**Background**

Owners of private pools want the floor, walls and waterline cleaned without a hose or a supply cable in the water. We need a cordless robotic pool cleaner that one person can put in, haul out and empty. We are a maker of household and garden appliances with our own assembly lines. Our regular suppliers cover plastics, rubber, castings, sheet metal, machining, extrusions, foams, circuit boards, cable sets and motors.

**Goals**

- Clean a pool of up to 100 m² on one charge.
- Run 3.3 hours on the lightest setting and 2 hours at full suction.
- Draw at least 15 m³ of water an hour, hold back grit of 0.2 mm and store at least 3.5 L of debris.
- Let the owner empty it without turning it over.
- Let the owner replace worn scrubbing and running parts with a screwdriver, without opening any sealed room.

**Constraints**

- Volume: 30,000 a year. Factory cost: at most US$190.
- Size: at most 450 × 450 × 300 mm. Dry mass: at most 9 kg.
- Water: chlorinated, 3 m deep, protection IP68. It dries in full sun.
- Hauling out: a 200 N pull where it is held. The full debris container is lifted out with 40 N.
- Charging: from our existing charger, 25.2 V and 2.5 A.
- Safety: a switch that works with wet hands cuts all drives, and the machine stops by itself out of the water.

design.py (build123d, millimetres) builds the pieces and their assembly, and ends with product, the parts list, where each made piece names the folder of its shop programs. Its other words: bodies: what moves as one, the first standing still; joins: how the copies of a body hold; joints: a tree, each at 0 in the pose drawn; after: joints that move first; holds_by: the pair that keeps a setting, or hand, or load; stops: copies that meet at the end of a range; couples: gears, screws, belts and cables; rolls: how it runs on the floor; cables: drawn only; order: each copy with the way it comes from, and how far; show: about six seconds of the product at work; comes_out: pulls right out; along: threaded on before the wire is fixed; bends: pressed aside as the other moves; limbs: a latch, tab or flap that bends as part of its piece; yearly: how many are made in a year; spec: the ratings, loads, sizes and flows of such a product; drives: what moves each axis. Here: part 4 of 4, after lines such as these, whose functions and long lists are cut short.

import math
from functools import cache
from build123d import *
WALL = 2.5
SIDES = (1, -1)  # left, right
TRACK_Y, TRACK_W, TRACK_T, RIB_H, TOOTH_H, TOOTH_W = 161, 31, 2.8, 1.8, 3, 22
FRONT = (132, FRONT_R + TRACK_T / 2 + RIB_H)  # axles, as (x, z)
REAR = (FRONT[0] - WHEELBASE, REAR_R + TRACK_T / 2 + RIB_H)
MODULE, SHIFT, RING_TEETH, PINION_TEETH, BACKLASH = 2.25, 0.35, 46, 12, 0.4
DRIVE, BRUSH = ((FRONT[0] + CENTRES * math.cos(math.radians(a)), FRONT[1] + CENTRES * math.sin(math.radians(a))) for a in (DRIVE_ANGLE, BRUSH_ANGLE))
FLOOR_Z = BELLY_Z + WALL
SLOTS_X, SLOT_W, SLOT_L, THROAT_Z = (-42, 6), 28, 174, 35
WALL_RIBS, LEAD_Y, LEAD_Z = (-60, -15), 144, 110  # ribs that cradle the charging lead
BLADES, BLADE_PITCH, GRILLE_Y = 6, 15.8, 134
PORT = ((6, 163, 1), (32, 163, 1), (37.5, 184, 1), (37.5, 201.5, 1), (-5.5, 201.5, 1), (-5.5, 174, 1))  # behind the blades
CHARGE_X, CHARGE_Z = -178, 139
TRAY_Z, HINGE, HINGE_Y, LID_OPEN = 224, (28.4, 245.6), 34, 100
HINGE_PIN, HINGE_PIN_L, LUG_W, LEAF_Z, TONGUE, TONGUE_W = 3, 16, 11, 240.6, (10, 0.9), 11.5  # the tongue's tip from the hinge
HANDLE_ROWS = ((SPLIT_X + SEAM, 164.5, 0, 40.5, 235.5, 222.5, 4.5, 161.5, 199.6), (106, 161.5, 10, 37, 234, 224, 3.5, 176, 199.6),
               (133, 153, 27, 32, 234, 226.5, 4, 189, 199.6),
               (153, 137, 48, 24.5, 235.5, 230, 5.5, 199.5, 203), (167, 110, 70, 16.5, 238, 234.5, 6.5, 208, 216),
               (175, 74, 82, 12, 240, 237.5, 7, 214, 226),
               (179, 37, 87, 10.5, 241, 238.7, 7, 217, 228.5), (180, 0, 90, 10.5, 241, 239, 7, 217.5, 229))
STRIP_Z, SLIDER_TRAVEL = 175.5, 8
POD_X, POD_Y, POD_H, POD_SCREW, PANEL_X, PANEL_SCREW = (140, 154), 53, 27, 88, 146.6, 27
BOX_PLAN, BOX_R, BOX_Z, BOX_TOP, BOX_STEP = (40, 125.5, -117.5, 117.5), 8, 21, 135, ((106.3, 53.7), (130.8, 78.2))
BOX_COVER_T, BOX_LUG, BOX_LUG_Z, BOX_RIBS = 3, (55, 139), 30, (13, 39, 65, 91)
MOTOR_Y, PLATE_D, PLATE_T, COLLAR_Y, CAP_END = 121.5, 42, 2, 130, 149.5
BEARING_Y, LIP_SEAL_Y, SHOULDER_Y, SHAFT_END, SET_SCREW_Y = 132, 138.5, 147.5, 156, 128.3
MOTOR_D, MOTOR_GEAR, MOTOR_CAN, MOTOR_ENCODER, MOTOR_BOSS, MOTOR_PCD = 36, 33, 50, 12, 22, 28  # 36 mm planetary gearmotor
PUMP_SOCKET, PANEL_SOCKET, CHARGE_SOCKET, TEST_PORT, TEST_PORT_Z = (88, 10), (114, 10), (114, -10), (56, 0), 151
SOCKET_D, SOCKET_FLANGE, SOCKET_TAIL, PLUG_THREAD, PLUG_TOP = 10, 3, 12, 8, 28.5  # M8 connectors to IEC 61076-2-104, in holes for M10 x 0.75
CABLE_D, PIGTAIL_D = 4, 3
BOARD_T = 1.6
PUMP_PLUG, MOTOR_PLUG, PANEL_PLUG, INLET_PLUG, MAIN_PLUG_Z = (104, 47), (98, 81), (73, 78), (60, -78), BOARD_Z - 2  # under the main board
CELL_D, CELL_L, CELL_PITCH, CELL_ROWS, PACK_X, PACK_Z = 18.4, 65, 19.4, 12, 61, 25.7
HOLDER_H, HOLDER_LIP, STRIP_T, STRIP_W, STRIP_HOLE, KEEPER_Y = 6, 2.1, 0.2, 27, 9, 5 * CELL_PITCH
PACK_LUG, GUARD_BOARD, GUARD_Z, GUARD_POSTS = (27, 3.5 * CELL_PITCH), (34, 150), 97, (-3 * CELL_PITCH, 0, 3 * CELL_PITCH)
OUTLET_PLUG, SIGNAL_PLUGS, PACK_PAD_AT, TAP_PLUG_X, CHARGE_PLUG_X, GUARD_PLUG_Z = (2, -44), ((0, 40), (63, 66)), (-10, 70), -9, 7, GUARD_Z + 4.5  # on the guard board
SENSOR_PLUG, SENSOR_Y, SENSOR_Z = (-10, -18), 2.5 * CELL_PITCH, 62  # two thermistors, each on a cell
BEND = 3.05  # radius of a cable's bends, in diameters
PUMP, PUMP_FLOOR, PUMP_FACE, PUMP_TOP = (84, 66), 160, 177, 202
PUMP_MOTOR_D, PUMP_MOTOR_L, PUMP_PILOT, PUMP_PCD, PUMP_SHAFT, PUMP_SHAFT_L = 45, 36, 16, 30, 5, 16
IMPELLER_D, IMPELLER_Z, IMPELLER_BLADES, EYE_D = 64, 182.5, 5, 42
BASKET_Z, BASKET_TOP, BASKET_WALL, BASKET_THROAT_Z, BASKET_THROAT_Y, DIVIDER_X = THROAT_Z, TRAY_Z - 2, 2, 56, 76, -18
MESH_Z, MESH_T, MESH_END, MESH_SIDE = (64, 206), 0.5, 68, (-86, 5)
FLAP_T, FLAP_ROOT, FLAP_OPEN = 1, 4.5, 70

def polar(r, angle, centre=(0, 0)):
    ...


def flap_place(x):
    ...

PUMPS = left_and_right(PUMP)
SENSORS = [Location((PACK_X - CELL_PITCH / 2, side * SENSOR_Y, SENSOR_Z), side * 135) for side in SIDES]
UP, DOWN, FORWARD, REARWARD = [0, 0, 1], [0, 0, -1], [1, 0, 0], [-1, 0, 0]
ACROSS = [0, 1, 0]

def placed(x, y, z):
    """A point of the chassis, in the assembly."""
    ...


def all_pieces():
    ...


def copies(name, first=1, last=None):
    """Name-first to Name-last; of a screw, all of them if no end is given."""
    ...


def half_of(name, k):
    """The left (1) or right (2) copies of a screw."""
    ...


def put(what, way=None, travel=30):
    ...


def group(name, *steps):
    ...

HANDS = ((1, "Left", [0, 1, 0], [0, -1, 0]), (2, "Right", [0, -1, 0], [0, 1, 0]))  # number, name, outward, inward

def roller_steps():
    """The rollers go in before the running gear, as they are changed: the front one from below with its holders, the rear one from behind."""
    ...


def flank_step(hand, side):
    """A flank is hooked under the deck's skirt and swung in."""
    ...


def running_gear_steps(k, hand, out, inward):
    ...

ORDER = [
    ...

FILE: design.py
    group("top", put("Deck-1"), put("Hinge leaf-1", UP), *({"put": [f"Hinge pin-{k}"], "path": [[0, (HINGE_PIN_L + 2) * out[1], 0], [0, 0, 20]]}
                                                           for k, _, out, _ in HANDS), put("Lid-1", UP, 40), put(copies("Leaf screw"), DOWN),
          put("Lid catch-1", UP), put(copies("Catch screw"), UP), *(flank_step(hand, out[1]) for _, hand, out, _ in HANDS),
          put("@rear wall", DOWN, 140)),
    put("@top", UP, 150), put(copies("Deck screw"), UP, 150), put("Charge lead plug-1", UP), put("Rear deck-1", UP, 40),
    group("pod", put("Pod-1"), put("Panel board-1", REARWARD), put(copies("Panel board screw"), REARWARD), put("Pod cover-1", REARWARD)),
    group("knob", put("Slider-1"), put(["Magnet-1", "Slider pad-1"], REARWARD)),
    group("bow", put("Handle-1"), put("Handle sole-1", DOWN)),
    group("front", put("Fascia-1"), put("Control strip-1", REARWARD, 100), put("@knob", REARWARD, 100), put("@pod", REARWARD, 100),
          put(copies("Pod screw"), REARWARD, 100), put("@bow", UP, 60), put(copies("Handle screw"), DOWN, 20)),
    put("@front", FORWARD, 140), *(put(half_of("Fascia screw", k), out) for k, _, out, _ in HANDS), put("Panel plug-1", UP),
    group("hood", put("Hood-1"), put("Float-1", DOWN, 50)), put("@hood", UP, 60), put(copies("Hood screw"), UP, 40),
    put(copies("Screw cap", 1, 2), UP),
    *roller_steps(), *running_gear_steps(*HANDS[0]), *running_gear_steps(*HANDS[1]),
]

JOINS = [
    ["Wiper-1", "Tub-1", "snap"], ["Wiper-2", "Tub-1", "snap"], ["Drain flap-1", "Tub-1", "snap"], ["Rear deck-1", "Deck-1", "snap"],
    # The plastics are welded ultrasonically; each weld closes by its director's height.
    ["Handle sole-1", "Handle-1", "weld"], ["Pod cover-1", "Pod-1", "weld"], *([strip, "Basket-1", "weld"] for strip in copies("Flap strip", 1, 2)),
    ["Float-1", "Hood-1", "glue"], ["Magnet-1", "Slider-1", "glue"], ["Slider pad-1", "Slider-1", "glue"],
    *(join for k, hand, *_ in HANDS for join in (
        [f"Side cover-{k}", f"{hand} frame-1", "snap"], [f"Roller bush-{k}", f"{hand} brush holder-1", "press"],
        [f"Hinge pin-{k}", "Deck-1", "press"], [f"Screw cap-{k}", "Hood-1", "press"], [f"Bearing outer ring-{k}", f"{hand} seal cap-1", "press"],
        [f"Lip seal-{k}", f"{hand} seal cap-1", "press"], [f"Pinion bush-{k}", f"{hand} frame-1", "press"],
        [f"Bearing inner ring-{k}", f"Drive shaft-{k}", "press"], [f"End mesh-{k}", "Basket-1", "overmould"],
        [f"Side mesh-{k}", "Basket-1", "overmould"], [f"Inlet flap-{k}", "Basket-1", "press"])),
    ["Front brush-1", "Front tube-1", "press"], ["Driven plug-1", "Front tube-1", "snap"], ["Plain plug-1", "Front tube-1", "snap"],
    ["Rear brush-1", "Rear tube-1", "press"], ["Keyed drum-1", "Rear tube-1", "snap"], ["Plain drum-1", "Rear tube-1", "snap"],
    ["Foam ring-1", "Plain drum-1", "press"], ["Foam ring-2", "Keyed drum-1", "press"], ["Basket cover-1", "Basket-1", "snap"],
    ["Pack pad-1", "Box-1", "glue"], ["Desiccant-1", "Box-1", "glue"], ["Thermistor-1", "Cell-18", "glue"], ["Thermistor-2", "Cell-8", "glue"],
    # The holders only steady the cells, which stand on the pad under the upper holder's lips
    *([cell, f"{holder} cell holder-1", "press"] for cell in copies("Cell", 1, 2 * CELL_ROWS) for holder in ("Lower", "Upper")),
    *([f"Link strip-{k + 1}", cell, "weld"] for k in range(5) for cell in copies("Cell", 4 * k + 1, 4 * k + 8)),  # spot welds
    *([f"End strip-{k + 1}", cell, "weld"] for k in range(2) for cell in copies("Cell", 20 * k + 1, 20 * k + 4)),
]


def hinge(name, centre, y=0, **more):
    return {"name": name, "type": "hinge", "on": "frame", "moves": name, "at": placed(centre[0], y, centre[1]), "axis": ACROSS, **more}


def flap_limb(k, name, x):
    """The water lifts an inlet flap, which bends beside its pegs."""
    root, reach = flap_place(x) * Pos(FLAP_ROOT, 0, FLAP_T), BASKET_THROAT_Y + 3
    return {"name": name, "of": f"Inlet flap-{k}", "box": [[FLAP_ROOT, -reach, -1], [30, reach, 2]], "at": placed(*root.position),
            "axis": list(-root.y_axis.direction), "range": [0, FLAP_OPEN]}


def cable(d, finish, *corners):
    """A lead through these corners, each rounded to just over three diameters."""
    points = [Vector(corner) for corner in corners]
    ways = [(end - start).normalized() for start, end in zip(points, points[1:])]
    through = [(points[0], ways[0])]
    for corner, come, go in zip(points[1:], ways, ways[1:]):
        lead = BEND * d * math.tan(math.radians(come.get_angle(go)) / 2)
        through += [(corner - come * lead, come), (corner + go * lead, go)]
    through.append((points[-1], ways[-1]))
    return {"d": d, "finish": finish, "through": [["frame", placed(*point), [round(c, 3) for c in way]] for point, way in through]}


def over(start, z, *plan, end):
    """Corners that rise or fall from start to the level z, run through the plan's points, and leave for the level end."""
    return [start, *((x, y, z) for x, y in (start[:2], *plan)), (*plan[-1], end)]


def pump_leads(side):
    """From the motor to its plug on the box; and inside, from the socket to the main board."""
    (x, y), (u, v) = polar(PUMP_MOTOR_D / 2, 247, PUMP), PUMP_SOCKET
    outside = [(x, y, 148), *over((62, v + 2, 148), 180, (u, v), end=PLUG_Z)]
    inside = over((u, v, PIGTAIL_Z), 112, PUMP_PLUG, end=MAIN_PLUG_Z)
    return [cable(d, "black rubber", *((p, side * q, z) for p, q, z in corners)) for d, corners in ((CABLE_D, outside), (PIGTAIL_D, inside))]


def gearmotor_lead(side):
    """A loom of two power wires and the encoder's four; its slack hangs between the motors."""
    corners = [(104, MOTOR_Y - MOTOR_GEAR - MOTOR_CAN - MOTOR_ENCODER, 86), (104, 16, 86), (104, 16, 58),
               *over((84, 21, 58), 113, MOTOR_PLUG, end=MAIN_PLUG_Z)]
    return cable(3.2, "grey rubber", *((x, side * y, z) for x, y, z in corners))


def sensor_lead(place, side):
    """From a thermistor up between two cells to the guard board."""
    (x, y, z), plug = (place * Pos(CELL_D / 2 + 0.5, 0, 11)).position, (PACK_X + SENSOR_PLUG[0], SENSOR_PLUG[1] + side * 2.5)
    lane = (PACK_X - 18.6, side * (SENSOR_Y + CELL_PITCH / 2))
    return cable(1.2, "black rubber", (x, y, z), *over((*lane, z + 6), 115, (lane[0], plug[1]), plug, end=GUARD_PLUG_Z))


def tap_lead(k):
    """From a link strip up between two cells to its pin of the guard board's tap plug."""
    y, z, pin = 2 * k * CELL_PITCH, PACK_Z + (CELL_L + STRIP_T if k % 2 else 0) + 0.5, 2.5 * k
    lane = [(PACK_X + 19.5, pin)] if k else []
    return cable(1, "white rubber", (PACK_X + STRIP_W / 2 - 1.5, y, z),
                 *over((PACK_X + 19.5, y, z), 110 + abs(k), *lane, (PACK_X + TAP_PLUG_X, pin), end=GUARD_PLUG_Z))


def pack_lead(side, finish):
    x, y = PACK_X + PACK_PAD_AT[0], side * PACK_PAD_AT[1]
    return cable(2.4, finish, *over((x, side * 88, PACK_Z + CELL_L + STRIP_T), 108, (x, y), end=GUARD_Z + BOARD_T))


def board_lead(d, finish, guard, turn, main):
    """From a plug that stands on the guard board, by a hairpin of slack, to one that hangs under the main board."""
    return cable(d, finish, *over((PACK_X + guard[0], guard[1], GUARD_PLUG_Z), 120.5, turn, end=105), (*main, 105), (*main, MAIN_PLUG_Z))


PLUG_Z, PIGTAIL_Z = BOX_TOP + BOX_COVER_T + PLUG_TOP, BOX_TOP + BOX_COVER_T - SOCKET_TAIL

# Rails, all from the pack (6S4P, 21.6 V, 25.2 V full, 11 Ah) through the guard board's 15 A fuse and switches, and the main board's 10 A fuse:
#   VM, 21.6 V, 7 A at most: on only while the slider's magnet lies over its Hall switch, so that the slider cuts all four drives.
#   +3V3, 0.6 A: a step-down converter, for the controller, the inertial sensor and the panel.
#   ENC, 3.3 V: the encoders' supply, switched from +3V3 while VM is on.
#   CHARGE, 25.2 V, 2.5 A: from the socket through the charging lead, a 5 A fuse and a diode on the guard board.
# The guard board has a controller of its own, fed by the cells; it reads both thermistors, works the switches, and reports through an optocoupler.
# Each pump motor (1.8 A, 2.4 A peak): a DRV10983 on VM, through its pump lead, 3 x 0.5 mm2; the right one's DIR pin is high, so it turns the other
#   way. The controller sets each up over its own I2C bus, and reads its load there: while the pumps run light, in air, all drives are stopped.
# Each gearmotor (0.6 A, limited to 1.6 A): a DRV8871 on VM, through two wires of 0.5 mm2; its encoder's four cores go to ENC and the controller.
# Hall switch and three lamps: the panel lead, 6 x 0.14 mm2. Pack and board leads: 1.5 mm2. There are no brakes and no fans.
# Pump, panel and charging leads plug into the shut box. Inside it, slack lets the cover rise 100 for plugging up.
# At the main board the motor leads end in JST XH plugs (2.5 pitch), the panel and report leads in JST PH (2 pitch): neither fits the other's sockets.
# Each lead in the box ends in a keyed plug or is soldered in; those plugs are not drawn
CABLES = [
    *(lead for side in SIDES for lead in (*pump_leads(side), gearmotor_lead(side))),
    cable(CABLE_D, "grey rubber", (PANEL_X - BOARD_T, 0, STRIP_Z), *over((91, 0, STRIP_Z), 201, PANEL_SOCKET, end=PLUG_Z)),
    cable(PIGTAIL_D, "grey rubber", *over((*PANEL_SOCKET, PIGTAIL_Z), 105.5, (PANEL_PLUG[0], PANEL_SOCKET[1]), PANEL_PLUG, end=MAIN_PLUG_Z)),
    cable(CABLE_D, "black rubber", (CHARGE_X + 10.5, -6.5, CHARGE_Z), (-160, -84, 132), (-98, -LEAD_Y, LEAD_Z), (0, -LEAD_Y, LEAD_Z),
          *over((15, -110, LEAD_Z), 154, (29.5, -85), (29.5, -8), end=187), (*CHARGE_SOCKET, 187), (*CHARGE_SOCKET, PLUG_Z)),
    cable(PIGTAIL_D, "black rubber", (*CHARGE_SOCKET, PIGTAIL_Z), (*CHARGE_SOCKET, 82), (103.5, -6, 68), (103.5, -6, 42), (84.5, -6, 42),
          (84.5, -6, GUARD_PLUG_Z), (PACK_X + CHARGE_PLUG_X + 2, -13, GUARD_PLUG_Z)),
    pack_lead(1, "red rubber"), pack_lead(-1, "black rubber"), *map(tap_lead, range(-2, 3)), *map(sensor_lead, SENSORS, SIDES),
    *(board_lead(2.4, finish, (OUTLET_PLUG[0] + pole, OUTLET_PLUG[1]), (78 + pole, -112), (INLET_PLUG[0] + pole, INLET_PLUG[1]))
      for pole, finish in ((0, "black rubber"), (5, "red rubber"))),
    board_lead(2, "grey rubber", SIGNAL_PLUGS[0], (48, 112), SIGNAL_PLUGS[1]),
    cable(2.5, "grey rubber", *((CHARGE_X - back, y, CHARGE_Z + up)  # the cap's tether
                                for back, y, up in ((1, 0, 17.5), (11, -2, 18), (19, -21, 8.5), (18.5, -18, -6.5), (17.5, -1.6, 0)))),
]

WHEEL_Y, RATIO = TRACK_Y + TRACK_W / 2, RING_TEETH / PINION_TEETH

product = {
    "name": "Cordless tracked pool cleaner",
    "yearly": 30000,
    "pieces": all_pieces(),
    "bodies": {
        "frame": [],
        **{f"{hand.lower()} wheel": [f"Front wheel-{k}"] for k, hand, *_ in HANDS},
        **{f"{hand.lower()} pinion": [f"{name}-{k}" for name in ("Drive pinion", "Drive shaft", "Gearmotor shaft", "Set screw", "Pinion screw",
                                                                 "Bearing inner ring")] for k, hand, *_ in HANDS},
        **{f"{hand.lower()} impeller": [f"{hand} impeller-1", f"Pump shaft-{k}", f"Impeller screw-{k}"] for k, hand, *_ in HANDS},
        "front brush": ["Front brush-1", "Front tube-1", "Driven plug-1", "Plain plug-1", "Brush gear-1", "Gear screw-1"],
        "rear roller": ["Rear brush-1", "Rear tube-1", "Keyed drum-1", "Plain drum-1", "Rear wheel-1", *copies("Foam ring", 1, 2),
                        *copies("Rear washer", 1, 2), *copies("Rear screw")],
        "idler": ["Idler wheel-1"],
        "lid": ["Lid-1", "Hinge leaf-1", *copies("Leaf screw")],
        "basket": ["Basket-1", "Divider-1", "Basket cover-1", *copies("End mesh", 1, 2), *copies("Side mesh", 1, 2), *copies("Inlet flap", 1, 2),
                   *copies("Flap strip", 1, 2)],
        "slider": ["Slider-1", "Slider pad-1", "Magnet-1"],
    },
    "joins": JOINS,
    "joints": [
        *(hinge(f"{hand.lower()} wheel", FRONT, out[1] * WHEEL_Y) for _, hand, out, _ in HANDS),
        *(hinge(f"{hand.lower()} pinion", DRIVE, out[1] * BEARING_Y) for _, hand, out, _ in HANDS),
        *({"name": f"{hand.lower()} impeller", "type": "hinge", "on": "frame", "moves": f"{hand.lower()} impeller", "at": placed(*PUMPS[k - 1], PUMP_FACE),
           "axis": [0, 0, inward[1]]} for k, hand, _, inward in HANDS),
        hinge("front brush", BRUSH), hinge("rear roller", REAR), hinge("idler", REAR, WHEEL_Y),
        hinge("lid", HINGE, range=[0, LID_OPEN], holds_by="hand"),  # shut, the catch holds it; open, it leans on its stop
        {"name": "basket", "type": "slide", "on": "frame", "moves": "basket", "at": placed(DIVIDER_X, 0, BASKET_Z), "axis": UP, "range": [0, 225],
         "after": {"lid": LID_OPEN}, "comes_out": True, "holds_by": "hand"},
        {"name": "slider", "type": "slide", "on": "frame", "moves": "slider", "at": placed(POD_X[1], 0, STRIP_Z), "axis": [0, -1, 0],
         "range": [0, SLIDER_TRAVEL], "holds_by": ["Slider pad-1", "Pod-1"]},
    ],
    "stops": [
        {"joint": "lid", "at": 0, "between": ["Lid-1", "Deck-1"]}, {"joint": "lid", "at": LID_OPEN, "between": ["Hinge leaf-1", "Deck-1"]},
        {"joint": "basket", "at": 0, "between": ["Basket-1", "Tub-1"]},
        *({"joint": "slider", "at": end, "between": ["Slider-1", "Control strip-1"]} for end in (0, SLIDER_TRAVEL)),
    ],
    "couples": [
        *({"follows": f"{hand.lower()} pinion", "drive": f"{hand.lower()} wheel", "ratio": RATIO,
           "between": [f"Drive pinion-{k}", f"Front wheel-{k}"]} for k, hand, *_ in HANDS),
        {"follows": "front brush", "drive": "left wheel", "ratio": RATIO, "between": ["Brush gear-1", "Front wheel-1"]},
        {"follows": "idler", "drive": "left wheel", "between": ["Idler wheel-1", "Front wheel-1"], "belt": "Track-1"},
        {"follows": "rear roller", "drive": "right wheel", "between": ["Rear wheel-1", "Front wheel-2"], "belt": "Track-2"},
    ],
    "rolls": {"along": FORWARD, "wheels": [["rear roller", *copies("Foam ring", 1, 2)]], "driven_by": "rear roller"},
    "limbs": [flap_limb(k, name, x) for k, (name, x) in enumerate(zip(("rear flap", "front flap"), SLOTS_X), 1)],
    "bends": [["Lid catch-1", "Lid-1"]],
    "drives": [
        *({"joint": f"{hand.lower()} wheel", "by": [f"Gearmotor-{k}", f"Gearmotor shaft-{k}"], "rated": 1.7, "peak": 5, "speed": 156, "brake": False}
          for k, hand, *_ in HANDS),
        *({"joint": f"{hand.lower()} impeller", "by": [f"Pump motor-{k}", f"Pump shaft-{k}"], "rated": 0.15, "peak": 0.2, "speed": 11400,
           "brake": False} for k, hand, *_ in HANDS),
    ],
    "cables": CABLES,
    "order": ORDER,
    "show": [
        {"move": {"slider": SLIDER_TRAVEL}, "seconds": 0.4},
        {"move": {"left wheel": 300, "right wheel": 300, "left impeller": 3600, "right impeller": 3600, "rear flap": FLAP_OPEN,
                  "front flap": FLAP_OPEN}, "seconds": 2, "steady": True},
        {"move": {"left wheel": 0, "right wheel": 0, "left impeller": 7200, "right impeller": 7200}, "seconds": 2, "steady": True},
        {"move": {"slider": 0, "rear flap": 0, "front flap": 0, "lid": LID_OPEN}, "seconds": 1},
        {"move": {"basket": 200}, "seconds": 1},
    ],
    "spec": {"grams": 7800, "size": [400, 400, 257], "volts": 21.6, "watts": 71, "ip": 68, "run_hours": 3.3,
             "loads": [{"on": "Handle-1", "newtons": 200, "way": FORWARD, "at": placed(HANDLE_ROWS[-1][0], 0, 230)},
                       {"on": "Basket-1", "newtons": 40, "way": DOWN}],  # lifted out full of water
             "flows": [*({"of": "water", "bar": 0.05, "in": placed(x, 0, FLOOR_Z), "out": placed(x, 0, MESH_Z[0] + 40), "open": {name: FLAP_OPEN}, "bore": 12}
                         for name, x in zip(("rear flap", "front flap"), SLOTS_X)),
                       *({"of": "water", "bar": 0.05, "in": placed(x, y, PUMP_TOP + 9),
                          "out": placed(sum(corner[0] for corner in PORT) / len(PORT), math.copysign(GRILLE_Y - WALL, y), IMPELLER_Z), "bore": 8}
                         for x, y in PUMPS)]},
}
